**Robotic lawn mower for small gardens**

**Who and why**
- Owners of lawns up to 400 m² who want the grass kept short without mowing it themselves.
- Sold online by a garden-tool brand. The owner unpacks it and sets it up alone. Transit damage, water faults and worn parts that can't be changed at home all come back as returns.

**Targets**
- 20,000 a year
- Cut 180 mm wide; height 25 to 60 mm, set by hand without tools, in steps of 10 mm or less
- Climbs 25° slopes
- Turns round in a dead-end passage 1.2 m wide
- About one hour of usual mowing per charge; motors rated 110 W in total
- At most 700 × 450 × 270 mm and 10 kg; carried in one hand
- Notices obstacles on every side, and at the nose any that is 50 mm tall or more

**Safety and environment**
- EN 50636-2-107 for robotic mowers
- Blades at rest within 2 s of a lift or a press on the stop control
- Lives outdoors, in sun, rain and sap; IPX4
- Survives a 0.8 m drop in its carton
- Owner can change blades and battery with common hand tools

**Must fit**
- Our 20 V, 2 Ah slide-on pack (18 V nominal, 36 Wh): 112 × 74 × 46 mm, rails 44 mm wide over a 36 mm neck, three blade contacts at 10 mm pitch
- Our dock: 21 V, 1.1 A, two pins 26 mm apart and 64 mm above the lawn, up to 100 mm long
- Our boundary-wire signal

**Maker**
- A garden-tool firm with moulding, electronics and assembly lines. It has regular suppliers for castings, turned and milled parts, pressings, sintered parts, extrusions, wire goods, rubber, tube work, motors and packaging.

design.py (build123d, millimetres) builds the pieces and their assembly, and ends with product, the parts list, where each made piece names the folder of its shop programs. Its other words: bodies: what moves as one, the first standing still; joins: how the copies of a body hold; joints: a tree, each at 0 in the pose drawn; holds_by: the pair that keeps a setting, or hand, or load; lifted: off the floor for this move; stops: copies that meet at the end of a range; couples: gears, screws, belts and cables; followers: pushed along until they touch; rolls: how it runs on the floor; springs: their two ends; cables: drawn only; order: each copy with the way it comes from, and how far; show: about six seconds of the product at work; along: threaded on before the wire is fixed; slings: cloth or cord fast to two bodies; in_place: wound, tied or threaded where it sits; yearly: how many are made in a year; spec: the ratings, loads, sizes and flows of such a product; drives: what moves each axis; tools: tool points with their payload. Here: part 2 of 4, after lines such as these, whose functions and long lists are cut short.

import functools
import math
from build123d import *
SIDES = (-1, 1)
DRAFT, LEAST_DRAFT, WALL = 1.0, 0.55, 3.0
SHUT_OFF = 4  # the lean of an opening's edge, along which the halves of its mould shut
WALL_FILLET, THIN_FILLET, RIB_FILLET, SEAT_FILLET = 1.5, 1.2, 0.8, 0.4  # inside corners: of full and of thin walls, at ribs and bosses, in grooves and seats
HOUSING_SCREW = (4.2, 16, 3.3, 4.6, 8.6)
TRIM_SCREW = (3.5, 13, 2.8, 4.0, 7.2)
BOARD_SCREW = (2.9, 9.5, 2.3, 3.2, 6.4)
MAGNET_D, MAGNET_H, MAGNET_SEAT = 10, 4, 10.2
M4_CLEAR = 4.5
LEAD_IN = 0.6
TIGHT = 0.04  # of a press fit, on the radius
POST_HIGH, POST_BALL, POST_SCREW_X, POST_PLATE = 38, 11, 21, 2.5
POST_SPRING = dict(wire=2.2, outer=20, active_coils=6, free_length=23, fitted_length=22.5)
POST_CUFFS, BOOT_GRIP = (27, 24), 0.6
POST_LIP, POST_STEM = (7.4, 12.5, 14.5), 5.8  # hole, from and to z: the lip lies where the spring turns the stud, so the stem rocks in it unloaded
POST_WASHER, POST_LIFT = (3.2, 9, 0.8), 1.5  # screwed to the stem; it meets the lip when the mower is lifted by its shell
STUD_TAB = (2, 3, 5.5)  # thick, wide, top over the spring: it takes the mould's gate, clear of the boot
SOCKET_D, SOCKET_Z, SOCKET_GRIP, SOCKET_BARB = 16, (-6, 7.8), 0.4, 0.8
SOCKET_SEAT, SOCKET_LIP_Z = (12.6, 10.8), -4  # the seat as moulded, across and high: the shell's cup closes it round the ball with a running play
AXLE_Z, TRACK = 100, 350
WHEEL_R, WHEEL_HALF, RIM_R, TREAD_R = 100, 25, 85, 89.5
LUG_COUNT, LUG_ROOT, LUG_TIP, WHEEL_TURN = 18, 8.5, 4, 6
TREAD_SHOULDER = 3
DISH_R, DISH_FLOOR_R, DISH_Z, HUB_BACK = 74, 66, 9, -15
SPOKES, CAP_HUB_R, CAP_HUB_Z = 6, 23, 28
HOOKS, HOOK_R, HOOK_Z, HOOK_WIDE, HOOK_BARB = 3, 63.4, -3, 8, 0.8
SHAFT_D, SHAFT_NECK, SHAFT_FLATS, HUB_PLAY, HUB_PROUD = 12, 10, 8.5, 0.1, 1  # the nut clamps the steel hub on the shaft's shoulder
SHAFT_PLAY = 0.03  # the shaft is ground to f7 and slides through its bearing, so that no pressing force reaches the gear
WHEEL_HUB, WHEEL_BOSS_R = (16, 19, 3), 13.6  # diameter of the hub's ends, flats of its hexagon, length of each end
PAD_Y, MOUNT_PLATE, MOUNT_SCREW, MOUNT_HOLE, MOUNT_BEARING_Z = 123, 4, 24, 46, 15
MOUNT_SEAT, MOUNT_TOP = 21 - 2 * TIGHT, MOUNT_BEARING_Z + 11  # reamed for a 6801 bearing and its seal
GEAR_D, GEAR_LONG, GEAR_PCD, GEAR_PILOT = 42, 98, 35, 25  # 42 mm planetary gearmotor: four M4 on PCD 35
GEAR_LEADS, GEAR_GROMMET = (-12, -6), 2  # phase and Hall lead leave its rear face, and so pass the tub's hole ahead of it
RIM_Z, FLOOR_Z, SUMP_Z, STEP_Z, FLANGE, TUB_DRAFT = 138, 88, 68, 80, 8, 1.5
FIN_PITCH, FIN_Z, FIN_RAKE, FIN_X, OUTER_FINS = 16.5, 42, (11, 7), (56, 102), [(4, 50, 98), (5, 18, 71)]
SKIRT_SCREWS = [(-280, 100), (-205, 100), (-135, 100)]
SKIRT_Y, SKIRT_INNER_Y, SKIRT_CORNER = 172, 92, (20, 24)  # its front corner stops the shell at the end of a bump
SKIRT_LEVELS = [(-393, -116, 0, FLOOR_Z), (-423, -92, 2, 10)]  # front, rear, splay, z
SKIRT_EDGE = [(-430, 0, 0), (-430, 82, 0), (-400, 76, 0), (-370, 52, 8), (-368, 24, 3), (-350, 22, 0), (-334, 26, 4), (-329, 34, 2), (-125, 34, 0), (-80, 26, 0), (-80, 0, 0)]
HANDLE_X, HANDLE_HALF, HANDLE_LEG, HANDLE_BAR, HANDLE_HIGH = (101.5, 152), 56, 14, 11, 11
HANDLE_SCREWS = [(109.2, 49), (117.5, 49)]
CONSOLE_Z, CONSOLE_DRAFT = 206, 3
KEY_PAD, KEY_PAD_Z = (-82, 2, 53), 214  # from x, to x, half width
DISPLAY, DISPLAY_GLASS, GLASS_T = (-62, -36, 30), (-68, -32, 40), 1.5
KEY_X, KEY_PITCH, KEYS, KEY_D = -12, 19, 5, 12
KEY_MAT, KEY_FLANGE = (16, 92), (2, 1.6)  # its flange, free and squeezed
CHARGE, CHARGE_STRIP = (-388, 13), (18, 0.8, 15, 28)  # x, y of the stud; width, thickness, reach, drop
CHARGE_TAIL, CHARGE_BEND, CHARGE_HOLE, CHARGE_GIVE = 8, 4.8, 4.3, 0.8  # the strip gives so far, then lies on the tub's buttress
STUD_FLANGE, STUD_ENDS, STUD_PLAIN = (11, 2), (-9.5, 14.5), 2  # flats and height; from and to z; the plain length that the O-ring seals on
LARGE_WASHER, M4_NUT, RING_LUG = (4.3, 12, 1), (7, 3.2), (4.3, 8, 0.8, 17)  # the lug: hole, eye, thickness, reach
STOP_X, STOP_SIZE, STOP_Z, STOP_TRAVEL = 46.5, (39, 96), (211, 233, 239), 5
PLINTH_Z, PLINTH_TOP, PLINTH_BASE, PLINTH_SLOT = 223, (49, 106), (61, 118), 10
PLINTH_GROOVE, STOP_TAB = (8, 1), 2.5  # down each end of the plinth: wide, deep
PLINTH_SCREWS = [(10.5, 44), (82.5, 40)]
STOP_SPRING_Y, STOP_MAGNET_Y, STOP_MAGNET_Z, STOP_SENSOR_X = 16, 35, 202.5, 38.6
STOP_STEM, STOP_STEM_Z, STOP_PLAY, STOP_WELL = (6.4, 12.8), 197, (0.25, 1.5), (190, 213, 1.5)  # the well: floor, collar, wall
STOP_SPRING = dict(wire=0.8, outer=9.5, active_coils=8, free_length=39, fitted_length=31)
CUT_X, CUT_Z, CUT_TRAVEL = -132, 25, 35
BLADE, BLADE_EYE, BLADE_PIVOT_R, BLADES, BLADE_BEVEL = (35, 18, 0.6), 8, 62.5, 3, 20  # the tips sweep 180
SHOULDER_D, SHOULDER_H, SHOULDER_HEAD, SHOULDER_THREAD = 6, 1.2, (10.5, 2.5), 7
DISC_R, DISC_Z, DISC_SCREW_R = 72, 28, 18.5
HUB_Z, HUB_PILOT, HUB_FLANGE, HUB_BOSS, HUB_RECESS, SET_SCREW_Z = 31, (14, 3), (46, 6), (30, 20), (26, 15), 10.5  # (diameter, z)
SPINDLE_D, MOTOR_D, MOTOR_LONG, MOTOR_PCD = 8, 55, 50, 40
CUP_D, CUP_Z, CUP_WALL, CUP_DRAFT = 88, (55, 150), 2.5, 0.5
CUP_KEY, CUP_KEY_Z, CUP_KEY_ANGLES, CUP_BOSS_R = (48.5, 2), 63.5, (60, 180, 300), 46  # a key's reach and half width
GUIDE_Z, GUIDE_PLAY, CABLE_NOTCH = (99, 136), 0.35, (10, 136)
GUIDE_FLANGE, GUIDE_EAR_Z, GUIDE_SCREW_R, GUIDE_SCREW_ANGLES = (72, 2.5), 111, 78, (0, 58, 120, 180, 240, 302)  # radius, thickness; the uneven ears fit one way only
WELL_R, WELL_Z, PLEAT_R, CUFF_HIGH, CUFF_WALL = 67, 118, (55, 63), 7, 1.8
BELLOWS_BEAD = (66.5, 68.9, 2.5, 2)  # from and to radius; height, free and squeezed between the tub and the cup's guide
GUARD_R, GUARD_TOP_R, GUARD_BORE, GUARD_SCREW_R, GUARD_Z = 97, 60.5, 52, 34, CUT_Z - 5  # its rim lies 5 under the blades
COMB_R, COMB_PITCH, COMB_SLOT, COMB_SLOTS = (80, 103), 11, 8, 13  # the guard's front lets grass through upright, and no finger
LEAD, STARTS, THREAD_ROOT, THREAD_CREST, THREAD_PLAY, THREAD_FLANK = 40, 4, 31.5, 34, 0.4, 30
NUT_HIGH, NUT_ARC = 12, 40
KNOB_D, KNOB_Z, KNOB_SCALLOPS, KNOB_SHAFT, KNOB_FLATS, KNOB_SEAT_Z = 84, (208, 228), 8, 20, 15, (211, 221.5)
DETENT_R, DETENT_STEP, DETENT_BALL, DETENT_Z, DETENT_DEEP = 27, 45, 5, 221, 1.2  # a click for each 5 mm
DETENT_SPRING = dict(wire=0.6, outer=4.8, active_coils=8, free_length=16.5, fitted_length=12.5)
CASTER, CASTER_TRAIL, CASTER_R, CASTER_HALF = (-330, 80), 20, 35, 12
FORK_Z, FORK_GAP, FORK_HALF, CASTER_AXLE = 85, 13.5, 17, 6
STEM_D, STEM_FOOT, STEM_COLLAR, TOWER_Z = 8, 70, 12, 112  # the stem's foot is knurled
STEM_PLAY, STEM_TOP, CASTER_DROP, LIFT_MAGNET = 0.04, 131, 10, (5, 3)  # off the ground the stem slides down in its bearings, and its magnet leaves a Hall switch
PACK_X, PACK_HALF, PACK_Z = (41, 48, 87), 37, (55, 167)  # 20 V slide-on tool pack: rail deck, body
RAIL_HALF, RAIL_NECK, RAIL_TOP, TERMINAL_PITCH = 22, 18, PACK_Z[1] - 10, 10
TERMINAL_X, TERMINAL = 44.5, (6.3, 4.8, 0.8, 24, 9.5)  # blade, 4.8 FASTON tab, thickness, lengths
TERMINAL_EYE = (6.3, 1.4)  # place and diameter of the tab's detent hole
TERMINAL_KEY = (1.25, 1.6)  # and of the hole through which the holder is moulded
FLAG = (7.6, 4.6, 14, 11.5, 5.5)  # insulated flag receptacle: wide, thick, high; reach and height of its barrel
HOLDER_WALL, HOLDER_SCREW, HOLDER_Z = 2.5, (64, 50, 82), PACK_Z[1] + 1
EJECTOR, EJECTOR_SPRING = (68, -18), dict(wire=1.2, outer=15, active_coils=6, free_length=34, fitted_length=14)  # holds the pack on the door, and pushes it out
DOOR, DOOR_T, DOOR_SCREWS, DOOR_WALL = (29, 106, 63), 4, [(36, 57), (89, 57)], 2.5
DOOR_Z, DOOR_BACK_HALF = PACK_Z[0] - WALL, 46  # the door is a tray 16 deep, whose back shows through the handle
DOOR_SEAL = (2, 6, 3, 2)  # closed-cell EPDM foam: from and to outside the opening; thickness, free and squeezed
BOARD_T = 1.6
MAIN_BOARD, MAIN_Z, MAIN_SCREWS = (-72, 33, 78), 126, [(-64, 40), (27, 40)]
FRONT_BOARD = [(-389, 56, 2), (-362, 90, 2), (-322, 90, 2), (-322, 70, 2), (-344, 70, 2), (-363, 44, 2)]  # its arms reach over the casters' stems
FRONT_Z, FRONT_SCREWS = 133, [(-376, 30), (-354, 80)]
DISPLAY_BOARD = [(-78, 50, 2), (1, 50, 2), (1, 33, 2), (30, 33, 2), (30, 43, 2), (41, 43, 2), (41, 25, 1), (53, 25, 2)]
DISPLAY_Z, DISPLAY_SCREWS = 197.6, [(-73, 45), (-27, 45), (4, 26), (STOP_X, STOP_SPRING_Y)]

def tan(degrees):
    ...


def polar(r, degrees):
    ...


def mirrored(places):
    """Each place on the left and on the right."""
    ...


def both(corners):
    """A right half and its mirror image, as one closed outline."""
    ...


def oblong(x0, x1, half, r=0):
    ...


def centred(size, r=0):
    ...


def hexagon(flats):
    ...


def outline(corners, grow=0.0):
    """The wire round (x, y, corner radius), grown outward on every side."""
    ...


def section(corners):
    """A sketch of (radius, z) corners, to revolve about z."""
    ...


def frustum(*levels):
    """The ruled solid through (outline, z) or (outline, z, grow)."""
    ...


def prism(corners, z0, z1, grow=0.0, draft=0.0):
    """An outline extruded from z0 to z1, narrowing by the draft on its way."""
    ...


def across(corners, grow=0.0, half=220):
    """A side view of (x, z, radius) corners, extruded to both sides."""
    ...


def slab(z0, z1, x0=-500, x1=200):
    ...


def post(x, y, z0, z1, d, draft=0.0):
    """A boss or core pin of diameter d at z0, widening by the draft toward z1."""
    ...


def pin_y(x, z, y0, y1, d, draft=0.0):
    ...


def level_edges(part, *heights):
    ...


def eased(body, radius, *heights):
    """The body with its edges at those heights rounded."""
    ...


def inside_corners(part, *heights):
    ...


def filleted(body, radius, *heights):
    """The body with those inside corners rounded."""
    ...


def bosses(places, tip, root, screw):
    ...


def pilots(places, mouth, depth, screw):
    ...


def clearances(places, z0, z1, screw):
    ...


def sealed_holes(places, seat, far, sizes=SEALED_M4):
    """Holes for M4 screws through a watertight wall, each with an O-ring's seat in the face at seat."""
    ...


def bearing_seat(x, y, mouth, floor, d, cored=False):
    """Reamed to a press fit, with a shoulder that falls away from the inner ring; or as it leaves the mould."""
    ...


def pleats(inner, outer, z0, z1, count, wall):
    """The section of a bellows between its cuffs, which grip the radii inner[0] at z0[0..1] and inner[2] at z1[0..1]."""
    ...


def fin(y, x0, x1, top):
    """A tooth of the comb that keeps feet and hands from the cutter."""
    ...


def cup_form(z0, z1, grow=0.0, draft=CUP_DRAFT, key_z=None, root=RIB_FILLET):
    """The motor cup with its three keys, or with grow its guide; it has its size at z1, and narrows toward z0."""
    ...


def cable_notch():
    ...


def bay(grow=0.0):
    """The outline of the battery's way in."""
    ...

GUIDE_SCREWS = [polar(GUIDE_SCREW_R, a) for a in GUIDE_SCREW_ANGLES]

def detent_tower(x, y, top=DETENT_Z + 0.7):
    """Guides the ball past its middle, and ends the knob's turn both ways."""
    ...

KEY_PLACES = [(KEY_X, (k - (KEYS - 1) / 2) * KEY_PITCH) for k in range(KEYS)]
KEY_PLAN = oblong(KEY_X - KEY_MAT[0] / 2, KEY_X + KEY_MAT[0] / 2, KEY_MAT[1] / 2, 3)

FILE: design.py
def skirt_form(inset=0.0):
    inner = SKIRT_INNER_Y - 4 * inset  # the room is open toward the tub
    plans = [[(front, inner, 0), (front, SKIRT_Y - SKIRT_CORNER[1] + splay, 8), (front + SKIRT_CORNER[0], SKIRT_Y + splay, 12), (rear, SKIRT_Y + splay, 4), (rear, inner, 0)] for front, rear, splay, _ in SKIRT_LEVELS]
    return frustum(*[(plan, level[3] - inset, -inset) for plan, level in zip(plans, SKIRT_LEVELS)])


def skirt_reliefs():
    """Room for the caster and for the blade guard."""
    plans = [(-430, 70, 0), (-292, 70, 0), (-292, 142, 16), (-430, 142, 0)], [(-120.5, 70, 0), (-80, 70, 0), (-80, 126, 0), (-120.5, 126, 6)]
    return [prism(plan, FLOOR_Z, 10, 0, -SHUT_OFF) for plan in plans]


def make_right_skirt():
    with BuildPart() as skirt:
        add(skirt_form())
        add(skirt_form(WALL), mode=Mode.SUBTRACT)
        for x in (-300, -242, -170):  # gussets
            add(Pos(X=x) * frustum(([(-1.1, 112), (1.1, 112), (1.1, SKIRT_Y - 1), (-1.1, SKIRT_Y - 1)], FLOOR_Z - 2), ([(-0.6, SKIRT_Y - 4), (0.6, SKIRT_Y - 4), (0.6, SKIRT_Y), (-0.6, SKIRT_Y)], 48)))
        add(across(SKIRT_EDGE), mode=Mode.SUBTRACT)
        add(skirt_reliefs(), mode=Mode.SUBTRACT)
        add(clearances(SKIRT_SCREWS, FLOOR_Z, FLOOR_Z - WALL, HOUSING_SCREW), mode=Mode.SUBTRACT)
    return skirt.part


def make_left_skirt():
    with BuildPart() as skirt:
        add(make_right_skirt().mirror(Plane.XZ))
    return skirt.part


def make_handle():
    x0, x1 = HANDLE_X
    loop = both([(x0, HANDLE_HALF - HANDLE_LEG, 0), (x0, HANDLE_HALF, 0), (x1, HANDLE_HALF, 19)])
    loop = loop[:-1] + [loop[-1], (x1 - HANDLE_BAR, HANDLE_LEG - HANDLE_HALF, 9), (x1 - HANDLE_BAR, HANDLE_HALF - HANDLE_LEG, 9)]
    with BuildPart() as handle:
        add(prism(loop, STEP_Z - HANDLE_HIGH, STEP_Z, 0, DRAFT))
        fillet(handle.edges().group_by(Axis.Z)[-1], 2)
        # the channel with its cross ribs, and flat seats for the screws' heads
        add(prism(loop, STEP_Z - HANDLE_HIGH, STEP_Z - WALL, -2.2, DRAFT), mode=Mode.SUBTRACT)
        add([Pos(Y=y) * prism(oblong(x1 - HANDLE_BAR + 1, x1 - 1, 1), STEP_Z - 1, STEP_Z - HANDLE_HIGH + 2, 0, DRAFT) for y in (-24, 0, 24)])
        fillet(inside_corners(handle), THIN_FILLET)
        add([post(x, y, STEP_Z - WALL, STEP_Z - 2 * WALL, 8.2, DRAFT) for x, y in mirrored(HANDLE_SCREWS)], mode=Mode.SUBTRACT)
        add(clearances(mirrored(HANDLE_SCREWS), STEP_Z, STEP_Z - WALL, HOUSING_SCREW), mode=Mode.SUBTRACT)
    return handle.part


# ================================================================ battery bay
TERMINALS = [(TERMINAL_X, k * TERMINAL_PITCH) for k in (-1, 0, 1)]
TERMINAL_PLACES = [Plane((x, y - TERMINAL[2] / 2, HOLDER_Z), x_dir=(0, 0, 1), z_dir=(0, 1, 0)).location for x, y in TERMINALS]
EJECTOR_Z = PACK_Z[1] + EJECTOR_SPRING["fitted_length"]


def make_battery_holder():
    z0, z1, (x, y, ear_z) = SUMP_Z + WALL, HOLDER_Z, HOLDER_SCREW
    pocket, spigot = EJECTOR_SPRING["outer"] + 1, EJECTOR_SPRING["outer"] - 2 * (EJECTOR_SPRING["wire"] - TIGHT)
    rail = [(PACK_X[0] - 2, RAIL_HALF + 0.3, 0), (PACK_X[1] - 3.2, RAIL_HALF + 0.3, SEAT_FILLET), (PACK_X[1] - 3.2, RAIL_NECK + 0.3, 0), (PACK_X[1] - 0.3, RAIL_NECK + 0.3, 0),
            (PACK_X[1] - 0.3, RAIL_HALF + 3, HOLDER_WALL), (PACK_X[0] - 2, RAIL_HALF + 3, 0)]
    terminals = [place * make_battery_terminal() for place in TERMINAL_PLACES]
    with BuildPart() as holder:
        add([prism(bay(HOLDER_WALL), ear_z, end, 0, 0.6) for end in (z0, z1 + HOLDER_WALL)])
        fillet(level_edges(holder, z1 + HOLDER_WALL), HOLDER_WALL + THIN_FILLET)
        add(Pos(X=x) * prism(centred((13, 2 * y + 11), 5), ear_z, ear_z + HOLDER_WALL))
        add(post(*EJECTOR, EJECTOR_Z + 2, z1, pocket + 4, DRAFT))
        fillet(inside_corners(holder, ear_z + HOLDER_WALL, z1 + HOLDER_WALL), THIN_FILLET)
        add(eased(prism(bay(), z0, z1, 0, 0.55), THIN_FILLET, z1), mode=Mode.SUBTRACT)
        add([prism([(u, side * v, r) for u, v, r in rail], z1 + 0.5, z1 - 55, 0, 0.5) for side in SIDES])
        fillet([edge for edge in inside_corners(holder) if edge.length > 50], RIB_FILLET)  # the rails' roots
        add(post(*EJECTOR, EJECTOR_Z, z1, pocket, DRAFT) - post(*EJECTOR, EJECTOR_Z, EJECTOR_Z - 3, spigot), mode=Mode.SUBTRACT)
        add(post(*EJECTOR, EJECTOR_Z + 2, EJECTOR_Z - 1, spigot - 3.6, -DRAFT), mode=Mode.SUBTRACT)
        add(terminals, mode=Mode.SUBTRACT)
        add(clearances(mirrored([HOLDER_SCREW]), ear_z, ear_z + HOLDER_WALL, TRIM_SCREW), mode=Mode.SUBTRACT)
    return holder.part


def terminal_outline():
    blade, tab, _, down, up = TERMINAL
    half = [(-down, blade / 2, 1.5), (0, blade / 2, 0), (0, tab / 2, 0), (up, tab / 2, 1)]
    return both(half)


def make_battery_terminal():
    with BuildPart() as terminal:
        extrude(Face(outline(terminal_outline())), amount=TERMINAL[2], dir=(0, 0, 1))
        add([post(x, 0, 0, TERMINAL[2], d) for x, d in (TERMINAL_EYE, TERMINAL_KEY)], mode=Mode.SUBTRACT)
    return terminal.part


def make_flag_receptacle():
    """z = 0 lies on the holder's roof; the barrel points forward."""
    wide, thick, high, reach, barrel = FLAG
    with BuildPart() as flag:
        add([prism(centred((wide, thick), 0.8), 0, high), prism(oblong(-reach, 0, thick / 2, 0.8), high - barrel, high)])
        add(prism(centred((TERMINAL[1], TERMINAL[2] - TIGHT)), 0, TERMINAL[4] - HOLDER_WALL + 0.5), mode=Mode.SUBTRACT)
    return flag.part


def make_battery_door():
    """A tray, in which the pack stands; its walls keep the flange flat on the seal."""
    (inner, outer, _, groove), under = DOOR_SEAL, SUMP_Z - DOOR_T
    flange, plan = prism(oblong(*DOOR, 6), SUMP_Z, under, 0, 1.5), oblong(FIN_X[0] - 10, DOOR[1] - 1.3, DOOR_BACK_HALF, 5)
    back = prism(plan, under + 1, DOOR_Z, 0, DRAFT) - prism(plan, under + 1, DOOR_Z, -DOOR_WALL, -DRAFT) - slab(FIN_Z, SUMP_Z, x1=PACK_X[2] - 8)
    with BuildPart() as door:
        add([flange, eased(prism(bay(DOOR_WALL), under + 1, DOOR_Z, 0, 1.5), DOOR_WALL + THIN_FILLET, DOOR_Z)])
        add([fin(n * FIN_PITCH, *FIN_X, under + 0.5) for n in range(-3, 4)])
        fillet(inside_corners(door), THIN_FILLET)
        add(filleted(flange + back, RIB_FILLET))
        add(eased(prism(bay(), SUMP_Z, PACK_Z[0], 0, 1.5), THIN_FILLET, PACK_Z[0]), mode=Mode.SUBTRACT)
        add(eased(prism(bay(outer + 0.6), SUMP_Z, SUMP_Z - groove) - prism(bay(inner - 0.6), SUMP_Z, under), SEAT_FILLET, SUMP_Z - groove), mode=Mode.SUBTRACT)
        add([post(x, y, SUMP_Z, under, M4_CLEAR) for x, y in mirrored(DOOR_SCREWS)], mode=Mode.SUBTRACT)
    return door.part


SEAL_OUTLINES = bay(DOOR_SEAL[1]), bay(DOOR_SEAL[0])


def make_door_seal():
    with BuildPart() as seal:
        add(prism(SEAL_OUTLINES[0], 0, DOOR_SEAL[2]))
        add(prism(SEAL_OUTLINES[1], 0, DOOR_SEAL[2]), mode=Mode.SUBTRACT)
    return seal.part


def make_battery():
    (x0, x1, x2), (z0, z1) = PACK_X, PACK_Z
    with BuildPart() as pack:
        add(prism(oblong(x1, x2, PACK_HALF, 6), z0, z1))
        chamfer(pack.edges().group_by(Axis.Z)[-1], 3)
        add([prism(oblong(x0, x1 - 3.5, RAIL_HALF), z0, RAIL_TOP), prism(oblong(x0, x1, RAIL_NECK), z0, RAIL_TOP)])
        add([Pos(Y=y) * prism(oblong(x0, x1, TERMINAL[2] / 2), RAIL_TOP, z1 - TERMINAL[3] - 1) for _, y in TERMINALS], mode=Mode.SUBTRACT)
        add(prism(oblong(x1 + 8, x2 - 8, 16, 4), z0, z0 + 6), mode=Mode.SUBTRACT)  # finger hollow of its release
    return pack.part


def make_charging_contact():
    """A spring strip behind the bumper, which meets the dock's pin."""
    (wide, t, reach, drop), r = CHARGE_STRIP, CHARGE_BEND
    side = [(-CHARGE_TAIL, 0, 0), (reach, 0, r + t), (reach, -drop, 0), (reach - t, -drop, 0), (reach - t, -t, r), (-CHARGE_TAIL, -t, 0)]
    with BuildPart() as contact:
        add(across(side, half=wide / 2))
        add(post(0, 0, 0, -t, CHARGE_HOLE), mode=Mode.SUBTRACT)
    return contact.part


def make_contact_stud():
    """Takes the charge through the floor, which lies on z = 0. The strip is clamped on its flange and the lug between two nuts, so no contact presses through plastic.."""
    (flats, high), (low, top), r = STUD_FLANGE, STUD_ENDS, 2
    with BuildPart() as stud:
        revolve(section([(0, low), (r - 0.4, low), (r, low + 0.4), (r, top - 0.4), (r - 0.4, top), (0, top)]), Axis.Z)  # M4 at both ends
        add(prism(hexagon(flats), -high, 0))
    return stud.part


def make_ring_lug():
    hole, eye, t, reach = RING_LUG
    with BuildPart() as lug:
        add([post(0, 0, 0, t, eye), prism(oblong(0, reach - 8, 1.7), 0, t), Plane.YZ * post(0, 1.6, reach - 10, reach, 4)])
        add(post(0, 0, 0, t, hole), mode=Mode.SUBTRACT)
    return lug.part


# ================================================================ shell posts
def make_post_base():
    spigot, (hole, lip, top) = POST_SPRING["outer"] - 2 * (POST_SPRING["wire"] - TIGHT), POST_LIP
    with BuildPart() as base:
        add(prism(both([(-POST_SCREW_X - 6, 3.5, 4), (0, 16.5, 13), (POST_SCREW_X + 6, 3.5, 4)]), 0, POST_PLATE))
        revolve(section([(0, 1), (POST_CUFFS[0] / 2, 1), (POST_CUFFS[0] / 2, 6.5), (POST_CUFFS[0] / 2 - 1.8, 6.5), (POST_CUFFS[0] / 2 - 2, POST_PLATE),
                         (spigot / 2, POST_PLATE), (spigot / 2, 7), (spigot / 2 - 1.1, top), (0, top)]), Axis.Z)
        add([post(0, 0, 0, lip, POST_WASHER[1] + 2.6, -DRAFT), post(0, 0, lip, top, hole, 25)], mode=Mode.SUBTRACT)
        add(clearances([(side * POST_SCREW_X, 0) for side in SIDES], 0, POST_PLATE, TRIM_SCREW), mode=Mode.SUBTRACT)
    return base.part


def make_ball_stud():
    seat, spigot = POST_PLATE + POST_SPRING["fitted_length"], POST_SPRING["outer"] / 2 - POST_SPRING["wire"] + TIGHT
    end, stem = POST_LIP[1] - POST_LIFT, POST_STEM / 2
    with BuildPart() as stud:
        revolve(section([(0, end), (stem, end), (stem + 0.15, seat, 0.8), (spigot - 2.2, seat, 0.8), (spigot - 2.1, seat - 6), (spigot - 0.6, seat - 6), (spigot, seat - 4.5), (spigot, seat),
                         (POST_CUFFS[1] / 2, seat + 0.1), (POST_CUFFS[1] / 2, seat + 3), (4.2, seat + 3.2), (3.8, POST_HIGH - 2), (0, POST_HIGH - 2)]), Axis.Z)
        add(post(0, 0, seat + 2, seat + STUD_TAB[2], POST_CUFFS[1]) & prism(oblong(POST_CUFFS[1] / 2 - STUD_TAB[0], POST_CUFFS[1], STUD_TAB[1] / 2), seat, POST_HIGH))
        with Locations((0, 0, POST_HIGH)):
            Sphere(POST_BALL / 2)
        add([*pilots([(0, 0)], end, 11, BOARD_SCREW), post(0, 0, POST_HIGH + POST_BALL / 2, seat + 1, 5, -LEAST_DRAFT)], mode=Mode.SUBTRACT)
    return stud.part


def make_post_socket():
    (z0, z1), r, throat = SOCKET_Z, SOCKET_D / 2 + SOCKET_GRIP, POST_BALL / 2 - SOCKET_BARB
    with BuildPart() as socket:
        revolve(section([(6.2, z0), (r, z0), (r, z1 - 3), (SOCKET_D / 2 - 0.8, z1), (2, z1), (2, 0), (throat, -1), (throat, SOCKET_LIP_Z)]), Axis.Z)
        with BuildSketch(Plane.XZ):
            Ellipse(SOCKET_SEAT[0] / 2, SOCKET_SEAT[1] / 2)
            split(bisect_by=Plane.YZ)
        revolve(axis=Axis.Z, mode=Mode.SUBTRACT)
    return socket.part


def make_post_boot():
    seat = POST_PLATE + POST_SPRING["fitted_length"]
    with BuildPart() as boot:
        revolve(section(pleats((POST_CUFFS[0] / 2 - BOOT_GRIP, 12, POST_CUFFS[1] / 2 - BOOT_GRIP), 14.6, (POST_PLATE, 7), (seat - 0.5, seat + 3), 3, 1.4)), Axis.Z)
    return boot.part


def coil(wire, outer, fitted_length, **_):
    with BuildPart() as spring:
        revolve(section([(outer / 2 - wire, 0), (outer / 2, 0), (outer / 2, fitted_length), (outer / 2 - wire, fitted_length)]), Axis.Z)
    return spring.part


def make_ejector_spring():
    return coil(**EJECTOR_SPRING)


def make_post_spring():
    return coil(**POST_SPRING)


# ================================================================ console
def tab_slots():
    """Where the button's tabs run, inside the plinth's wall."""
    return Pos(X=STOP_X) * prism(centred((PLINTH_SLOT, STOP_SIZE[1] + 2 * STOP_TAB + 1)), PLINTH_Z - 2.5, CONSOLE_Z, 0, -DRAFT)


def make_plinth():
    opening = centred((STOP_SIZE[0] + 0.6, STOP_SIZE[1] + 0.6), 3)
    wide, deep = PLINTH_GROOVE
    groove = frustum(*[(oblong(size[1] / 2 - deep, PLINTH_BASE[1], wide / 2 + splay), z) for size, splay, z in ((PLINTH_BASE, 0, CONSOLE_Z), (PLINTH_TOP, 0.4, PLINTH_Z))])
    with BuildPart() as plinth:
        add(Pos(X=STOP_X) * frustum((centred(PLINTH_BASE, 13), CONSOLE_Z), (centred(PLINTH_TOP, 7), PLINTH_Z)))
        fillet(plinth.edges().group_by(Axis.Z)[-1], 1.5)
        add([Pos(x, y) * prism(centred((11, 9), 4), CONSOLE_Z, CONSOLE_Z + 2.5) for x, y in mirrored(PLINTH_SCREWS)])
        add([Pos(x + math.copysign(4, STOP_X - x), y) * prism(centred((8, 9)), CONSOLE_Z, CONSOLE_Z + 2.5) for x, y in mirrored(PLINTH_SCREWS)])
        add(Pos(X=STOP_X) * frustum((centred(PLINTH_BASE, 13), CONSOLE_Z, -2.4), (centred(PLINTH_TOP, 7), PLINTH_Z - 2.5, -1.5)), mode=Mode.SUBTRACT)
        add(Pos(X=STOP_X) * prism(opening, PLINTH_Z - 2, CONSOLE_Z + 7, 1.7, DRAFT))  # guide
        add(Pos(X=STOP_X) * prism(opening, PLINTH_Z, CONSOLE_Z, 0, -0.5), mode=Mode.SUBTRACT)
        add(tab_slots(), mode=Mode.SUBTRACT)
        add([Pos(X=STOP_X) * Rot(Z=90 * side) * groove for side in SIDES], mode=Mode.SUBTRACT)
        add(clearances(mirrored(PLINTH_SCREWS), CONSOLE_Z, CONSOLE_Z + 2.5, TRIM_SCREW), mode=Mode.SUBTRACT)
    return plinth.part


def make_stop_button():
    (z0, z1, z2), (x, y), wall = STOP_Z, STOP_SIZE, 2

    def cap(x, y, cut):
        return both([(-x / 2, y / 2 - cut), (cut - x / 2, y / 2), (x / 2 - cut, y / 2), (x / 2, y / 2 - cut)])

    def room(foot, wall):
        return frustum((cap(x, y, 3), foot, -wall), (cap(x, y, 3), z1 - wall / 2, -0.3 - wall), (cap(x - 10 - 0.75 * wall, y - 18 - 0.75 * wall, 2), z2 - wall))

    # a hollow stem, with a slot at its end in which the magnet stands
    r, seat = MAGNET_SEAT / 2, STOP_MAGNET_Z + MAGNET_D / 2
    slot = Plane.YZ * prism([(-r - 0.1, STOP_STEM_Z), (r + 0.1, STOP_STEM_Z), (r, seat, r - 0.3), (-r, seat, r - 0.3)], -MAGNET_H, MAGNET_H)
    slot &= prism(centred((MAGNET_H + 0.25, STOP_STEM[1])), STOP_STEM_Z, seat + 1, 0, 0.6)
    with BuildPart() as stem:
        add(prism(centred(STOP_STEM, 1), STOP_STEM_Z, z2, 0, -LEAST_DRAFT))
        add([slot, prism(centred((MAGNET_H - 0.1, 8.4), 0.8), STOP_MAGNET_Z, z2, 0, 0.6)], mode=Mode.SUBTRACT)
    with BuildPart() as button:
        add(frustum((cap(x, y, 3), z0), (cap(x, y, 3), z1, -0.3), (cap(x - 10, y - 18, 2), z2)))
        add([Pos(X=side * (PLINTH_SLOT / 2 - 1.4)) * prism(centred((2.2, y + 2 * STOP_TAB)), z0, PLINTH_Z - 2.5, 0, DRAFT) for side in SIDES])  # tabs
        add(room(z0, wall), mode=Mode.SUBTRACT)
        add([(Pos(Y=side * STOP_MAGNET_Y) * stem.part) & room(STOP_STEM_Z - 1, wall / 2) for side in SIDES])
        # spring spigots
        add([post(0, side * STOP_SPRING_Y, z2 - 8, z2 - 1, 7, 2) - post(0, side * STOP_SPRING_Y, z2 - 8, z2 - wall, 4.6, -2) for side in SIDES])
    return button.part


def make_stop_spring():
    return coil(**STOP_SPRING)


def make_display_glass():
    with BuildPart() as glass:
        add(prism(oblong(*DISPLAY_GLASS, 4), 0, GLASS_T))
    return glass.part


def make_keypad():
    """A silicone mat; a rib of the cover squeezes its flange onto the display board."""
    z0, z1 = DISPLAY_Z + BOARD_T, KEY_PAD_Z - WALL - 0.4
    with BuildPart() as mat:
        add([prism(KEY_PLAN, z0, z1, 0, DRAFT), prism(KEY_PLAN, z0, z0 + KEY_FLANGE[0], 2.4)])
        add([post(x, y, z1, KEY_PAD_Z + 2, KEY_D, -3) for x, y in KEY_PLACES])
        fillet(mat.edges().group_by(Axis.Z)[-1], 1)
        add(prism(KEY_PLAN, z0, z1 - 1, -1.5, DRAFT), mode=Mode.SUBTRACT)
        add([post(x, y, z0 + 5.5, z1, 4, 5) for x, y in KEY_PLACES])  # plungers
    return mat.part


def board(corners, screws):
    with BuildPart() as bare:
        add(prism(corners, 0, BOARD_T))
        add(clearances(mirrored(screws), 0, BOARD_T, BOARD_SCREW), mode=Mode.SUBTRACT)
    return bare.part


def make_main_board():
    return board(oblong(*MAIN_BOARD, 2), MAIN_SCREWS)


def make_front_board():
    return board(both(FRONT_BOARD), FRONT_SCREWS)


def make_display_board():
    return board(both(DISPLAY_BOARD), DISPLAY_SCREWS)


# ================================================================ drive wheels
RIM_BACK_R = RIM_R + 2 * WHEEL_HALF * tan(LEAST_DRAFT)
HOOK_ANGLES = [180 / SPOKES + k * 360 / HOOKS for k in range(HOOKS)]


def two_flats(d, flats, z0, z1, draft=0.0):
    return post(0, 0, z0, z1, d, draft) & prism(centred((d + 2, flats)), z0, z1, 0, -draft)


def hub_form():
    d, flats, end = WHEEL_HUB
    return post(0, 0, HUB_BACK, DISH_Z, d) + prism([(*corner, 1.5) for corner in hexagon(flats)], HUB_BACK + end, DISH_Z - end)


def make_wheel_hub():
    """The wheel is moulded round it, and over both ends of its hexagon.."""
    with BuildPart() as hub:
        add(hub_form())
        add(two_flats(SHAFT_NECK + HUB_PLAY, SHAFT_FLATS + HUB_PLAY, HUB_BACK, DISH_Z), mode=Mode.SUBTRACT)
    return hub.part


def make_wheel():
    z, low = WHEEL_HALF, HUB_BACK + 1
    rib = across([(8, low), (8, DISH_Z - 2), (DISH_FLOOR_R + 1, DISH_Z - 2), (DISH_R + 1, z - 2), (RIM_R - 1.5, z - 2), (RIM_R - 1.5, low)], half=2)
    with BuildPart() as wheel:
        revolve(section([(0, DISH_Z), (DISH_FLOOR_R, DISH_Z, 1), (DISH_R, z), (RIM_R, z), (RIM_BACK_R, -z), (RIM_BACK_R - WALL, -z), (RIM_R - WALL, z - WALL, 1.5),
                         (DISH_R + 1.8, z - WALL, 1), (DISH_FLOOR_R + 1.8, DISH_Z - WALL, 3), (WHEEL_BOSS_R + 0.3, DISH_Z - WALL, 1.5), (WHEEL_BOSS_R, HUB_BACK), (0, HUB_BACK)]), Axis.Z)
        for r in (77, 81):  # rings on the rim's face
            revolve(section([(r - 0.7, z), (r - 0.4, z - 0.7), (r + 0.4, z - 0.7), (r + 0.7, z)]), Axis.Z, mode=Mode.SUBTRACT)
        # ribs, the hub's room, and the slots and ledges for the cap's hooks
        with PolarLocations(0, SPOKES):
            add(rib & prism(oblong(0, WHEEL_R, 1.2), z, -z, 0, LEAST_DRAFT))
        revolve(section([(39, DISH_Z - 2), (41.2, DISH_Z - 2), (40.9, HUB_BACK + 4), (39.3, HUB_BACK + 4)]), Axis.Z)
        add(hub_form(), mode=Mode.SUBTRACT)
        with PolarLocations(0, HOOKS, HOOK_ANGLES[0]):
            add(prism(oblong(HOOK_R - 2.2, HOOK_R - 0.2, HOOK_WIDE / 2 + 1), DISH_Z - 2, HOOK_Z + 0.1, 0, LEAST_DRAFT))
            add(prism(oblong(HOOK_R - 0.2, HOOK_R + 2.6, HOOK_WIDE / 2 + 0.3), DISH_Z - WALL, DISH_Z + 1), mode=Mode.SUBTRACT)
    return wheel.part


def make_tyre():
    def tooth(tip, thinner):
        return [(root, thinner - LUG_ROOT / 2), (tip, thinner - LUG_TIP / 2, 0.7), (tip, LUG_TIP / 2 - thinner, 0.7), (root, LUG_ROOT / 2 - thinner)]

    z, root = WHEEL_HALF, TREAD_R - TREAD_SHOULDER - 0.8
    with BuildPart() as tyre:
        revolve(section([(RIM_R, z), (TREAD_R - 0.5, z, TREAD_SHOULDER), (TREAD_R, 0), (TREAD_R - 0.5, -z, TREAD_SHOULDER), (RIM_BACK_R, -z)]), Axis.Z)
        for side in SIDES:  # two rows of lugs, half a pitch apart
            lug = frustum((tooth(WHEEL_R, 0), 0), (tooth(WHEEL_R - 0.25, 0.3), side * (z - 1.5)), (tooth(WHEEL_R - 0.9, 0.4), side * z))
            with PolarLocations(0, LUG_COUNT, (side < 0) * 180 / LUG_COUNT):
                add(lug)
    return tyre.part


def make_wheel_cap():
    z0, z1 = DISH_Z + 0.3, WHEEL_HALF
    dish = Solid.make_cone(DISH_FLOOR_R - 1, DISH_R - 0.8, z1 + 0.7 - z0, Plane.XY.offset(z0))
    wedge = frustum((oblong(20, 80, 14, 4), z0), (oblong(27, 80, 7, 4), 22))
    collar = frustum((oblong(21, 50, 12.5, 5), z0), (oblong(25.5, 39, 8.8, 4), 24.5)) - frustum((oblong(28.8, 60, 6.2, 2), 22), (oblong(28.3, 60, 6.6, 2.4), 25))
    rib = frustum((oblong(30.5, 70.5, 5.4, 3), 21), (oblong(39, 69.5, 4.2, 3), z1 + 1.5))
    spoke = (wedge + collar & dish) + rib
    hollow = frustum((oblong(25, 80, 11.6, 2), z0), (oblong(29, 80, 5.8, 2), 20)) + frustum((oblong(33, 68.2, 3.4, 1), 19), (oblong(40, 67.5, 2.3, 1), z1 - 0.5))
    hook = across([(HOOK_R, z0 + 0.2), (HOOK_R, HOOK_Z), (HOOK_R - HOOK_BARB, HOOK_Z), (HOOK_R - HOOK_BARB, HOOK_Z - 0.6), (HOOK_R + 0.4, HOOK_Z - 3.5), (HOOK_R + 1.4, HOOK_Z - 3.5), (HOOK_R + 1.8, z0 + 0.2)], half=HOOK_WIDE / 2)
    hook &= prism(oblong(HOOK_R - 4, HOOK_R + 4, HOOK_WIDE / 2), z0 + 0.2, HOOK_Z - 4, 0, SHUT_OFF)
    with BuildPart() as cap:
        revolve(section([(DISH_FLOOR_R - 2.6, z0), (DISH_FLOOR_R - 0.2, z0), (DISH_R - 0.4, z1), (DISH_R - 0.5, z1 + 1), (DISH_R - 2.6, z1 + 1), (DISH_R - 3, z1 - 0.5)]), Axis.Z)
        revolve(section([(0, z0), (CAP_HUB_R + 4, z0), (CAP_HUB_R, CAP_HUB_Z - 2, 1), (CAP_HUB_R - 2.2, CAP_HUB_Z - 2), (CAP_HUB_R - 2.5, CAP_HUB_Z - 0.5, 0.8), (0, CAP_HUB_Z)]), Axis.Z)
        with PolarLocations(0, SPOKES):
            add(spoke)
            add(hollow, mode=Mode.SUBTRACT)
        revolve(section([(0, z0), (CAP_HUB_R + 1.8, z0), (CAP_HUB_R - 1.6, CAP_HUB_Z - 4.2), (CAP_HUB_R - 4, CAP_HUB_Z - 2.6), (0, CAP_HUB_Z - 2.2)]), Axis.Z, mode=Mode.SUBTRACT)
        with PolarLocations(0, HOOKS, HOOK_ANGLES[0]):
            add(hook)
    return cap.part


GEAR_SCREWS = [polar(GEAR_PCD / 2, 90 * k) for k in range(4)]
MOUNT_SCREWS = [(x * MOUNT_SCREW, y * MOUNT_SCREW) for x in SIDES for y in SIDES]
HUB_SEAT = TRACK / 2 + HUB_BACK - PAD_Y  # along the shaft from the gear's face
HUB_FACE = TRACK / 2 + DISH_Z - PAD_Y


def make_motor_mount(cored=False):
    """Carries a gearmotor, a 6801 bearing and a 12 x 21 x 5 shaft seal."""
    seat, top = MOUNT_BEARING_Z, MOUNT_TOP
    with BuildPart() as mount:
        add(prism(centred((2 * MOUNT_SCREW + 14,) * 2, 7), 0, MOUNT_PLATE, 0, 2))
        add(post(0, 0, top, 1, 25.6, 0.6))
        with PolarLocations(0, 4, 45):
            add(frustum((oblong(11.5, 26, 1.2), MOUNT_PLATE - 1), (oblong(11.5, 14.5, 0.9), top - 4)))
        fillet(inside_corners(mount), 0.6)  # as much as the screws' heads leave room for
        revolve(section([(GEAR_D / 2 + 0.2, 1), (MOUNT_HOLE / 2 - 0.3, 1), (MOUNT_HOLE / 2 - 0.35, -2.5), (MOUNT_HOLE / 2 - 0.7, -3), (GEAR_D / 2 + 0.3, -3)]), Axis.Z)
        revolve(section([(0, 0), (GEAR_PILOT / 2 + 0.05, 0), (GEAR_PILOT / 2 + 0.05, 2.2), (9.5, 2.2), (9.3, seat), (9.3, top - 1.8), (MOUNT_SEAT / 2 + 0.6, top), (0, top)]), Axis.Z, mode=Mode.SUBTRACT)
        add(bearing_seat(0, 0, top, seat, MOUNT_SEAT, cored), mode=Mode.SUBTRACT)
        revolve(section([(23.7, 0), (26.4, 0), (26.4, 1.5, SEAT_FILLET), (23.7, 1.5, SEAT_FILLET)]), Axis.Z, mode=Mode.SUBTRACT)  # for O-ring 48 x 2
        add(sealed_holes(GEAR_SCREWS, 0, MOUNT_PLATE) + clearances(MOUNT_SCREWS, 0, MOUNT_PLATE, HOUSING_SCREW), mode=Mode.SUBTRACT)
    return mount.part

def make_gearmotor():
    r = GEAR_D / 2
    with BuildPart() as case:
        revolve(section([(0, -GEAR_LONG), (r - 1.5, -GEAR_LONG), (r, 1.5 - GEAR_LONG), (r, -53), (r - 0.6, -53), (r - 0.6, -51), (r, -51), (r, 0), (GEAR_PILOT / 2, 0), (GEAR_PILOT / 2, 2),
                         (SHAFT_D / 2 + 0.03, 2), (SHAFT_D / 2 + 0.03, -20), (0, -20)]), Axis.Z)
        add(prism(oblong(GEAR_LEADS[0] - 4, GEAR_LEADS[1] + 4, 4, 3.5), -GEAR_LONG, -GEAR_LONG - GEAR_GROMMET))
        add([post(x, y, 0, -9, 4) for x, y in GEAR_SCREWS], mode=Mode.SUBTRACT)
    return case.part


def make_gearmotor_shaft():
    r, end = (SHAFT_D - SHAFT_PLAY) / 2, HUB_FACE - HUB_PROUD
    with BuildPart() as shaft:
        revolve(section([(0, -19.95), (r, -19.95), (r, HUB_SEAT - 1), (r - 0.3, HUB_SEAT), (SHAFT_NECK / 2, HUB_SEAT), (SHAFT_NECK / 2, end - 1), (4, end),
                         (4, HUB_FACE + 12.2), (3.2, HUB_FACE + 13), (0, HUB_FACE + 13)]), Axis.Z)  # M8
        add([Pos(Y=side * (SHAFT_FLATS / 2 + 1)) * prism(centred((SHAFT_D, 2)), HUB_SEAT, end) for side in SIDES], mode=Mode.SUBTRACT)
    return shaft.part


# ================================================================ casters
AXLE_HEAD, AXLE_END = (10, 2), -2 * FORK_HALF - 3  # z = 0 lies under the head, where a knurl keeps the axle from turning
AXLE_GROOVE = (5, -2 * FORK_HALF - 0.95, -2 * FORK_HALF - 0.2)  # diameter, from, to: for DIN 6799 5
STEM_GROOVE = (7, TOWER_Z + CASTER_DROP, TOWER_Z + CASTER_DROP + 0.95)  # for DIN 6799 7, which ends the drop
STEM_POCKET = (LIFT_MAGNET[0] + 0.1, STEM_TOP - LIFT_MAGNET[1])  # diameter, floor


def fork_gap():
    return prism(oblong(-30, 40, FORK_GAP - 0.5), FORK_Z - 4.5, 0, 0, -0.6)


def make_caster_fork():
    x, z = CASTER_TRAIL, CASTER_R
    side = [(-15, FORK_Z - 0.5, 4), (-15, FORK_Z - 14, 8), (x - 5, z - 11, 8), (x + 12, z - 6, 7), (x + 1, FORK_Z - 0.5, 6)]
    with BuildPart() as fork:
        add([Plane.XZ * prism(side, 0, way * FORK_HALF, 0, DRAFT) for way in SIDES])
        add(post(0, 0, FORK_Z - 2, FORK_Z, STEM_COLLAR + 2))
        add(fork_gap(), mode=Mode.SUBTRACT)
        add(post(0, 0, STEM_FOOT, FORK_Z - 3, STEM_D + 6.5, DRAFT))
        add(prism(centred((2.4, 2 * FORK_GAP + 2)), FORK_Z - 3, STEM_FOOT + 2, 0, DRAFT))
        add([post(0, 0, STEM_FOOT, FORK_Z, STEM_D - 0.06), pin_y(x, z, -FORK_HALF, FORK_HALF, CASTER_AXLE - 0.06)], mode=Mode.SUBTRACT)
    return fork.part


def make_caster_wheel():
    r, z, hub = CASTER_R, CASTER_HALF, FORK_GAP - 0.4
    half = [(CASTER_AXLE / 2 + 0.22, hub), (5.6, hub), (5.8, 1.5, 1.2), (r - 3.8, 1.5, 1.2), (r - 3.6, z), (r - 1.5, z, 1), (r - 0.2, z - 6, 20)]
    with BuildPart() as wheel:
        revolve(section(half + [(r, 0)] + both(half)[len(half):] + [(CASTER_AXLE / 2 + 0.1, 0)]), Axis.Z)
        with PolarLocations(0, 6):
            add([prism(oblong(5, r - 2.5, 1), 0, way * (z - 5), 0, DRAFT) for way in SIDES])
    return wheel.part


def make_caster_stem():
    r, run, (groove, z0, z1), (pocket, floor) = STEM_D / 2, (STEM_D - STEM_PLAY) / 2, STEM_GROOVE, STEM_POCKET
    with BuildPart() as stem:
        revolve(section([(0, STEM_FOOT), (r - 0.5, STEM_FOOT), (r, STEM_FOOT + 1), (r, FORK_Z), (STEM_COLLAR / 2, FORK_Z), (STEM_COLLAR / 2, FLOOR_Z), (run, FLOOR_Z),
                         (run, z0), (groove / 2, z0), (groove / 2, z1), (run, z1), (run, STEM_TOP - 0.5), (r - 0.5, STEM_TOP), (pocket / 2, STEM_TOP), (pocket / 2, floor), (0, floor)]), Axis.Z)
    return stem.part


def make_caster_axle():
    r, (head, high), (groove, z0, z1) = CASTER_AXLE / 2, AXLE_HEAD, AXLE_GROOVE
    with BuildPart() as axle:
        revolve(section([(0, high), (head / 2 - 0.5, high), (head / 2, high - 0.5), (head / 2, 0), (r, 0), (r, z1), (groove / 2, z1), (groove / 2, z0), (r, z0),
                         (r, AXLE_END + 0.5), (r - 0.5, AXLE_END), (0, AXLE_END)]), Axis.Z)
    return axle.part


# ================================================================ cutter and height adjuster
MOTOR_SCREWS = [polar(MOTOR_PCD / 2, 45 + 90 * k) for k in range(4)]
DISC_SCREWS = [polar(DISC_SCREW_R, 60 + 120 * k) for k in range(3)]
GUARD_SCREWS = [polar(GUARD_SCREW_R, 45 + 90 * k) for k in range(4)]
NUT_SCREWS = [polar(CUP_BOSS_R, a) for a in CUP_KEY_ANGLES]
BLADE_ANGLES = [k * 360 / BLADES for k in range(BLADES)]
MOTOR_Z, BOSS_Z = CUP_Z[0] + WALL, CUT_Z + SHOULDER_H
SCREW_Z = (CUP_Z[1] - 2, CUP_Z[1] + NUT_HIGH + CUT_TRAVEL)


def make_motor_cup():
    (z0, z1), bore = CUP_Z, GUARD_BORE / 2
    with BuildPart() as cup:
        add(cup_form(z0, z1, key_z=CUP_KEY_Z))
        chamfer(cup.edges().group_by(Axis.Z)[0], LEAD_IN)
        revolve(section([(bore - 1.7, z0 + 1), (bore - 1.6, z0 - 2.5), (bore - 0.6, z0 - 2.5), (bore - 0.15, z0 - 1.8), (bore - 0.1, z0 + 1)]), Axis.Z)  # centres the guard
        add(bosses(NUT_SCREWS, GUIDE_Z[1], z1, TRIM_SCREW))  # at the lowest cut they stand on the guide
        add(post(0, 0, z0 - 8, z0 + 1, 23.6, DRAFT))
        fillet(inside_corners(cup, z0).sort_by(SortBy.RADIUS)[0], THIN_FILLET)
        add(eased(post(0, 0, z1, MOTOR_Z, CUP_D - 2 * CUP_WALL, -CUP_DRAFT), THIN_FILLET, MOTOR_Z), mode=Mode.SUBTRACT)
        revolve(section([(0, z0 - 8), (9.5, z0 - 8), (9, z0 - 7), (9, z0 - 3), (7.5, z0 - 3), (7.5, MOTOR_Z - 1.6), (9.1, MOTOR_Z - 1.6), (9.1, MOTOR_Z), (0, MOTOR_Z)]), Axis.Z, mode=Mode.SUBTRACT)  # seal 10 x 18 x 4, motor's pilot
        add(sealed_holes(MOTOR_SCREWS, MOTOR_Z, z0) + [cable_notch()], mode=Mode.SUBTRACT)
        add(bosses(GUARD_SCREWS, z0 + 13, z0 + 1, TRIM_SCREW))
        fillet(inside_corners(cup, MOTOR_Z), RIB_FILLET)
        add(pilots(NUT_SCREWS, z1, -11.5, TRIM_SCREW) + pilots(GUARD_SCREWS, z0, 11.2, TRIM_SCREW), mode=Mode.SUBTRACT)
    return cup.part


def make_cup_guide():
    """Guides the motor cup, and squeezes the bellows' bead onto the rim of the tub's well; its ears limit the squeeze."""
    (r, thick), under = GUIDE_FLANGE, WELL_Z + BELLOWS_BEAD[3]
    top, tube = under + thick, CUP_D / 2 + 1.5
    rib = frustum((oblong(tube, r - 4, 1), top - 0.5), (oblong(tube, tube + 2, 0.8), GUIDE_Z[1] - 4))
    with BuildPart() as guide:
        add([post(x, y, GUIDE_EAR_Z, GUIDE_EAR_Z + WALL, 15, -DRAFT) for x, y in GUIDE_SCREWS])
        add(eased(post(0, 0, top, GUIDE_EAR_Z, 2 * r, DRAFT), thick + THIN_FILLET, top))
        revolve(section([(0, GUIDE_EAR_Z), (r - 1.7, GUIDE_EAR_Z), (r - 2.3, GUIDE_EAR_Z + 1), (r - 2.5, under, THIN_FILLET), (0, under)]), Axis.Z, mode=Mode.SUBTRACT)
        add([cup_form(top - 1, GUIDE_Z[1], 2.5, -DRAFT, root=WALL_FILLET), cup_form(GUIDE_Z[0], under + 1, 2.9, DRAFT, root=WALL_FILLET)])
        fillet(inside_corners(guide, GUIDE_EAR_Z + WALL, under, top), THIN_FILLET)
        with PolarLocations(0, len(GUIDE_SCREWS), 30):
            add(rib)
        add([cup_form(GUIDE_Z[0] - 1, GUIDE_Z[1], GUIDE_PLAY, 0.6), post(0, 0, GUIDE_Z[1], GUIDE_Z[1] - 1, CUP_D + 1.4, -45)], mode=Mode.SUBTRACT)
        add(clearances(GUIDE_SCREWS, GUIDE_EAR_Z, GUIDE_EAR_Z + WALL, TRIM_SCREW), mode=Mode.SUBTRACT)
    return guide.part


def thread_turn(root, crest, z, start, arc):
    """A length of the height thread, from the radius root to crest, whose middle starts at height z and that angle."""
    mean = (THREAD_ROOT + THREAD_CREST) / 2
    half = [(LEAD / STARTS - THREAD_PLAY) / 4 + (mean - r) * math.copysign(tan(THREAD_FLANK), crest - root) for r in (root, crest)]
    tooth = section([(root, -half[0]), (crest, -half[1]), (crest, half[1]), (root, half[0])])
    return Pos(Z=z) * Rot(Z=start) * Solid.sweep(tooth, Edge.make_helix(LEAD, LEAD * arc / 360, mean), is_frenet=True)


NUT_THREAD_Z = CUP_Z[1] + NUT_HIGH / 2 - LEAD * NUT_ARC / 720


def make_height_nut():
    z0, bore = CUP_Z[1], THREAD_CREST + 0.4
    with BuildPart() as nut:
        revolve(section([(bore, z0), (CUP_D / 2 - 4.6, z0), (CUP_D / 2 - 4.5, z0 - 2.5), (CUP_D / 2 - 3.3, z0 - 2.5), (CUP_D / 2 - CUP_WALL - 0.4, z0 - 2), (CUP_D / 2 - CUP_WALL - 0.4, z0), (CUP_D / 2 + 2.5, z0),
                         (CUP_D / 2 + 2.4, z0 + WALL), (bore + 3, z0 + WALL, 1), (bore + 2.8, z0 + NUT_HIGH), (bore + 0.12, z0 + NUT_HIGH)]), Axis.Z)
        add([post(x, y, z0, z0 + WALL, 12, -DRAFT) for x, y in NUT_SCREWS])
        add(clearances(NUT_SCREWS, z0, z0 + WALL, TRIM_SCREW), mode=Mode.SUBTRACT)
        add([thread_turn(bore + 0.5, THREAD_ROOT + 0.4, NUT_THREAD_Z, k * 360 / STARTS, NUT_ARC) for k in range(STARTS)])
    return nut.part


def make_height_screw():
    """A four-start drum; its thread is left off where the mould parts."""
    (z0, z1), pitch, r = SCREW_Z, LEAD / STARTS, KNOB_SHAFT / 2
    flats = prism([(-THREAD_ROOT + 0.2, 0), (-THREAD_ROOT + 1, 40), (THREAD_ROOT - 1, 40), (THREAD_ROOT - 0.2, 0)], z0, z1 + 1)
    turns = [thread_turn(THREAD_ROOT - 0.5, THREAD_CREST, NUT_THREAD_Z + (k + 0.5) * pitch + LEAD * 4 / 360, 4, 172) & flats for k in range(-2, 4)]
    roof = Plane.YZ * prism([(-40, z1 + 1.8), (0, z1 + 2.6), (40, z1 + 1.8), (40, z1 + 5), (-40, z1 + 5)], -40, 40)  # draft for the two halves
    with BuildPart() as screw:
        revolve(section([(0, z0), (THREAD_ROOT, z0), (THREAD_ROOT, z1 - 0.6), (THREAD_CREST + 2.5, z1 + 0.4), (THREAD_CREST + 2.5, z1 + 2.7), (0, z1 + 2.7)]), Axis.Z)  # its rim stops the nut
        add(roof, mode=Mode.SUBTRACT)
        revolve(section([(0, z1), (r, z1), (r, CONSOLE_Z - 2.7), (8.5, CONSOLE_Z - 2.7), (8.5, CONSOLE_Z), (r, CONSOLE_Z), (r, KNOB_SEAT_Z[0]), (0, KNOB_SEAT_Z[0])]), Axis.Z)  # groove for O-ring 17 x 2
        add(two_flats(KNOB_SHAFT - 0.6, KNOB_FLATS, KNOB_SEAT_Z[0], KNOB_SEAT_Z[1]))
        add([Rot(Z=a) * turn for turn in turns for a in (0, 180)])
        revolve(section([(0, z0), (THREAD_ROOT - 2.2, z0), (THREAD_ROOT - 2.7, z1 - 0.3, 2), (6.2, z1 - 0.3, 2), (5.6, KNOB_SEAT_Z[1] - 2.5), (3.6, KNOB_SEAT_Z[1] - 2.5),
                         (3.4, KNOB_SEAT_Z[1] - 13), (0, KNOB_SEAT_Z[1] - 13)]), Axis.Z, mode=Mode.SUBTRACT)
        add(pilots([(0, 0)], KNOB_SEAT_Z[1], -11.5, TRIM_SCREW), mode=Mode.SUBTRACT)
    return screw.part


CLICKS = [180 + k * DETENT_STEP for k in range(8)]
TRACK_Z = DETENT_Z + DETENT_BALL / 2 - DETENT_DEEP


def make_height_knob():
    (z0, z1), (hub, seat), r = KNOB_Z, KNOB_SEAT_Z, KNOB_D / 2
    scallops = [polar(r + 22, (k + 0.5) * 360 / KNOB_SCALLOPS) for k in range(KNOB_SCALLOPS)]
    dimple = Solid.make_cone(DETENT_BALL / math.sqrt(2), 0.6, DETENT_BALL / math.sqrt(2) - 0.6, Plane.XY.offset(DETENT_Z))
    ring = post(0, 0, z0 + 1, TRACK_Z, 2 * DETENT_R + 3.8, DRAFT) - post(0, 0, z0 + 1, TRACK_Z, 2 * DETENT_R - 3.8, -DRAFT)
    block = (ring & prism([(0, 0), polar(r, CLICKS[-1]), polar(r, CLICKS[0])], z0, z1)) - [detent_tower(*polar(DETENT_R, a), z1) for a in (CLICKS[0], CLICKS[-1])]
    with BuildPart() as knob:
        revolve(section([(0, z0), (r, z0), (r - 0.8, z1, 2.5), (0, z1)]), Axis.Z)
        add([post(x, y, z0, z1, 50, 2) for x, y in scallops], mode=Mode.SUBTRACT)
        add(post(0, 0, z0, z1 - 2.2, KNOB_D - 4.4, -2) - [post(x, y, z0, z1, 54.4, 2) for x, y in scallops], mode=Mode.SUBTRACT)
        # hub on the screw's flats, and the detent's track with a dimple for each height
        add(post(0, 0, hub, z1 - 1, KNOB_SHAFT + 4, DRAFT))
        revolve(section([(DETENT_R - 2.8, TRACK_Z), (DETENT_R + 2.8, TRACK_Z), (DETENT_R + 3, z1 - 1), (DETENT_R - 3, z1 - 1)]), Axis.Z)
        fillet(inside_corners(knob), THIN_FILLET)
        add(block)  # meets the detent's tower at the first and the last click
        add([Pos(*polar(DETENT_R, a)) * dimple for a in CLICKS], mode=Mode.SUBTRACT)
        add([two_flats(KNOB_SHAFT - 0.55, KNOB_FLATS + 0.05, seat, hub, LEAST_DRAFT), eased(post(0, 0, seat + 2.5, z1, 20, 3), THIN_FILLET, seat + 2.5), *clearances([(0, 0)], seat, z1, TRIM_SCREW)], mode=Mode.SUBTRACT)
        add([Rot(Z=a) * prism(oblong(r - 11, r - 6, 0.6), z1, z1 - 0.4) for a in CLICKS], mode=Mode.SUBTRACT)  # ticks
    return knob.part


def make_detent_spring():
    return coil(**DETENT_SPRING)


GUARD_INSIDE = [(GUARD_R - 2.5, GUARD_Z), (GUARD_R - 2.5 - (CUT_Z + 6.5 - GUARD_Z) * tan(SHUT_OFF), CUT_Z + 6.5, 2), (GUARD_TOP_R - 0.7, CUP_Z[0] - WALL, 2)]


def make_blade_guard():
    """A bell whose front is a comb: the slots lie the way the mower runs, and the teeth are deep ribs."""
    z, r, bore, (root, tip) = CUP_Z[0], GUARD_R, GUARD_BORE / 2, COMB_R
    places = [(k - COMB_SLOTS // 2) * COMB_PITCH for k in range(COMB_SLOTS)]
    slots = [Pos(Y=y) * prism(oblong(-tip - 5, 0, COMB_SLOT / 2), GUARD_Z - 1, z, 0, -LEAST_DRAFT) for y in places]
    ribs = Solid.revolve(section([(r - 1, GUARD_Z), (tip, GUARD_Z), (tip - 0.5, CUT_Z + 12, 10), (root + 8, z - 5, 10), (GUARD_TOP_R + 6, z - 5), (r - 1.5, CUT_Z + 7)]), 360, Axis.Z)
    front = prism(oblong(-tip - 5, -10, places[-1] + COMB_PITCH - COMB_SLOT / 2), GUARD_Z - 1, z, 0, LEAST_DRAFT)
    with BuildPart() as guard:
        revolve(section([(bore, z), (GUARD_TOP_R, z, 1), (r - (CUT_Z + 8 - GUARD_Z) * tan(SHUT_OFF), CUT_Z + 8, 4), (r, GUARD_Z), *GUARD_INSIDE, (bore, z - WALL)]), Axis.Z)
        add([slot - post(0, 0, GUARD_Z - 1, z, 2 * root, -3) for slot in slots], mode=Mode.SUBTRACT)
        add((ribs & front) - slots)
        add(clearances(GUARD_SCREWS, z - WALL, z, TRIM_SCREW), mode=Mode.SUBTRACT)
    return guard.part


CUFF_R, CUFF_Z = CUP_D / 2 - (CUP_Z[1] - CUP_Z[0]) * tan(CUP_DRAFT) - TIGHT, CUP_Z[0] + LEAD_IN


def make_bellows():
    """Its cuff is tied on the cup's foot; its flange ends in a bead."""
    (inner, outer), (bead_in, bead_out, bead, _), w = PLEAT_R, BELLOWS_BEAD, CUFF_WALL
    z0, z1, neck = CUFF_Z + CUFF_HIGH, WELL_Z - 5, inner + 3
    folds = [(PLEAT_R[k % 2], z0 + k * (z1 - z0) / 8, 0.6 * w) for k in range(1, 8)]
    inside = [(CUFF_R, CUFF_Z), (CUFF_R, z0), (inner, z0, 1), *folds, (neck, z1), (neck, WELL_Z + 1.5, 1)]
    flange = [(bead_in, WELL_Z + 1.5), (bead_in + 0.4, WELL_Z + bead, 0.5), (bead_out - 0.4, WELL_Z + bead, 0.5), (bead_out, WELL_Z), (neck + w, WELL_Z, 0.5)]
    outside = [(neck + w, z1), *[(r + w, z, fold) for r, z, fold in folds[::-1]], (inner - 0.5, z0 - w, 1), (CUFF_R + w, z0 - w), (CUFF_R + w, CUFF_Z)]
    with BuildPart() as bellows:
        revolve(section(inside + flange + outside), Axis.Z)
    return bellows.part


def make_blade_motor():
    r = MOTOR_D / 2
    with BuildPart() as case:
        revolve(section([(5.03, -1.5), (9, -1.5), (9, 0), (r, 0), (r, 8), (r - 0.8, 8), (r - 0.8, MOTOR_LONG - 8), (r, MOTOR_LONG - 8), (r, MOTOR_LONG, 2), (0, MOTOR_LONG), (0, MOTOR_LONG - 4), (5.03, MOTOR_LONG - 4)]), Axis.Z)
        add([post(x, y, 0, 8, 4) for x, y in MOTOR_SCREWS], mode=Mode.SUBTRACT)
    return case.part


SPINDLE_END, SPINDLE_SHOULDER = HUB_Z - HUB_PILOT[1] + 0.5 - MOTOR_Z, HUB_Z + HUB_RECESS[1] - MOTOR_Z  # from the motor's face


def make_blade_motor_shaft():
    r = (SPINDLE_D - 0.02) / 2
    with BuildPart() as shaft:
        revolve(section([(0, SPINDLE_END), (r - 0.5, SPINDLE_END), (r, SPINDLE_END + 0.5), (r, SPINDLE_SHOULDER), (4.65, SPINDLE_SHOULDER), (5, SPINDLE_SHOULDER + 1),
                         (5, MOTOR_LONG - 4.05), (0, MOTOR_LONG - 4.05)]), Axis.Z)
        add([prism(oblong(SPINDLE_D / 2 - 0.5, 6, 4), SPINDLE_END, SPINDLE_SHOULDER - 1), post(0, 0, SPINDLE_END, SPINDLE_END + 11, 4)], mode=Mode.SUBTRACT)
    return shaft.part


HUB_EDGE = 0.3


def make_disc_hub():
    """z = 0 is the face that the disc is screwed to."""
    (pilot, low), (flange, thick), (boss, top), (recess, floor), c = HUB_PILOT, HUB_FLANGE, HUB_BOSS, HUB_RECESS, HUB_EDGE
    with BuildPart() as hub:
        revolve(section([(SPINDLE_D / 2, -low), (pilot / 2 - c, -low), (pilot / 2, c - low), (pilot / 2, 0), (flange / 2 - c, 0), (flange / 2, c), (flange / 2, thick - c), (flange / 2 - c, thick),
                         (boss / 2, thick), (boss / 2, top - c), (boss / 2 - c, top), (recess / 2, top), (recess / 2, floor), (SPINDLE_D / 2, floor)]), Axis.Z)
        add([post(x, y, 0, thick, 4) for x, y in DISC_SCREWS], mode=Mode.SUBTRACT)  # M4
        add(Plane.YZ * post(0, SET_SCREW_Z, 0, boss / 2, 4), mode=Mode.SUBTRACT)  # M4
    return hub.part
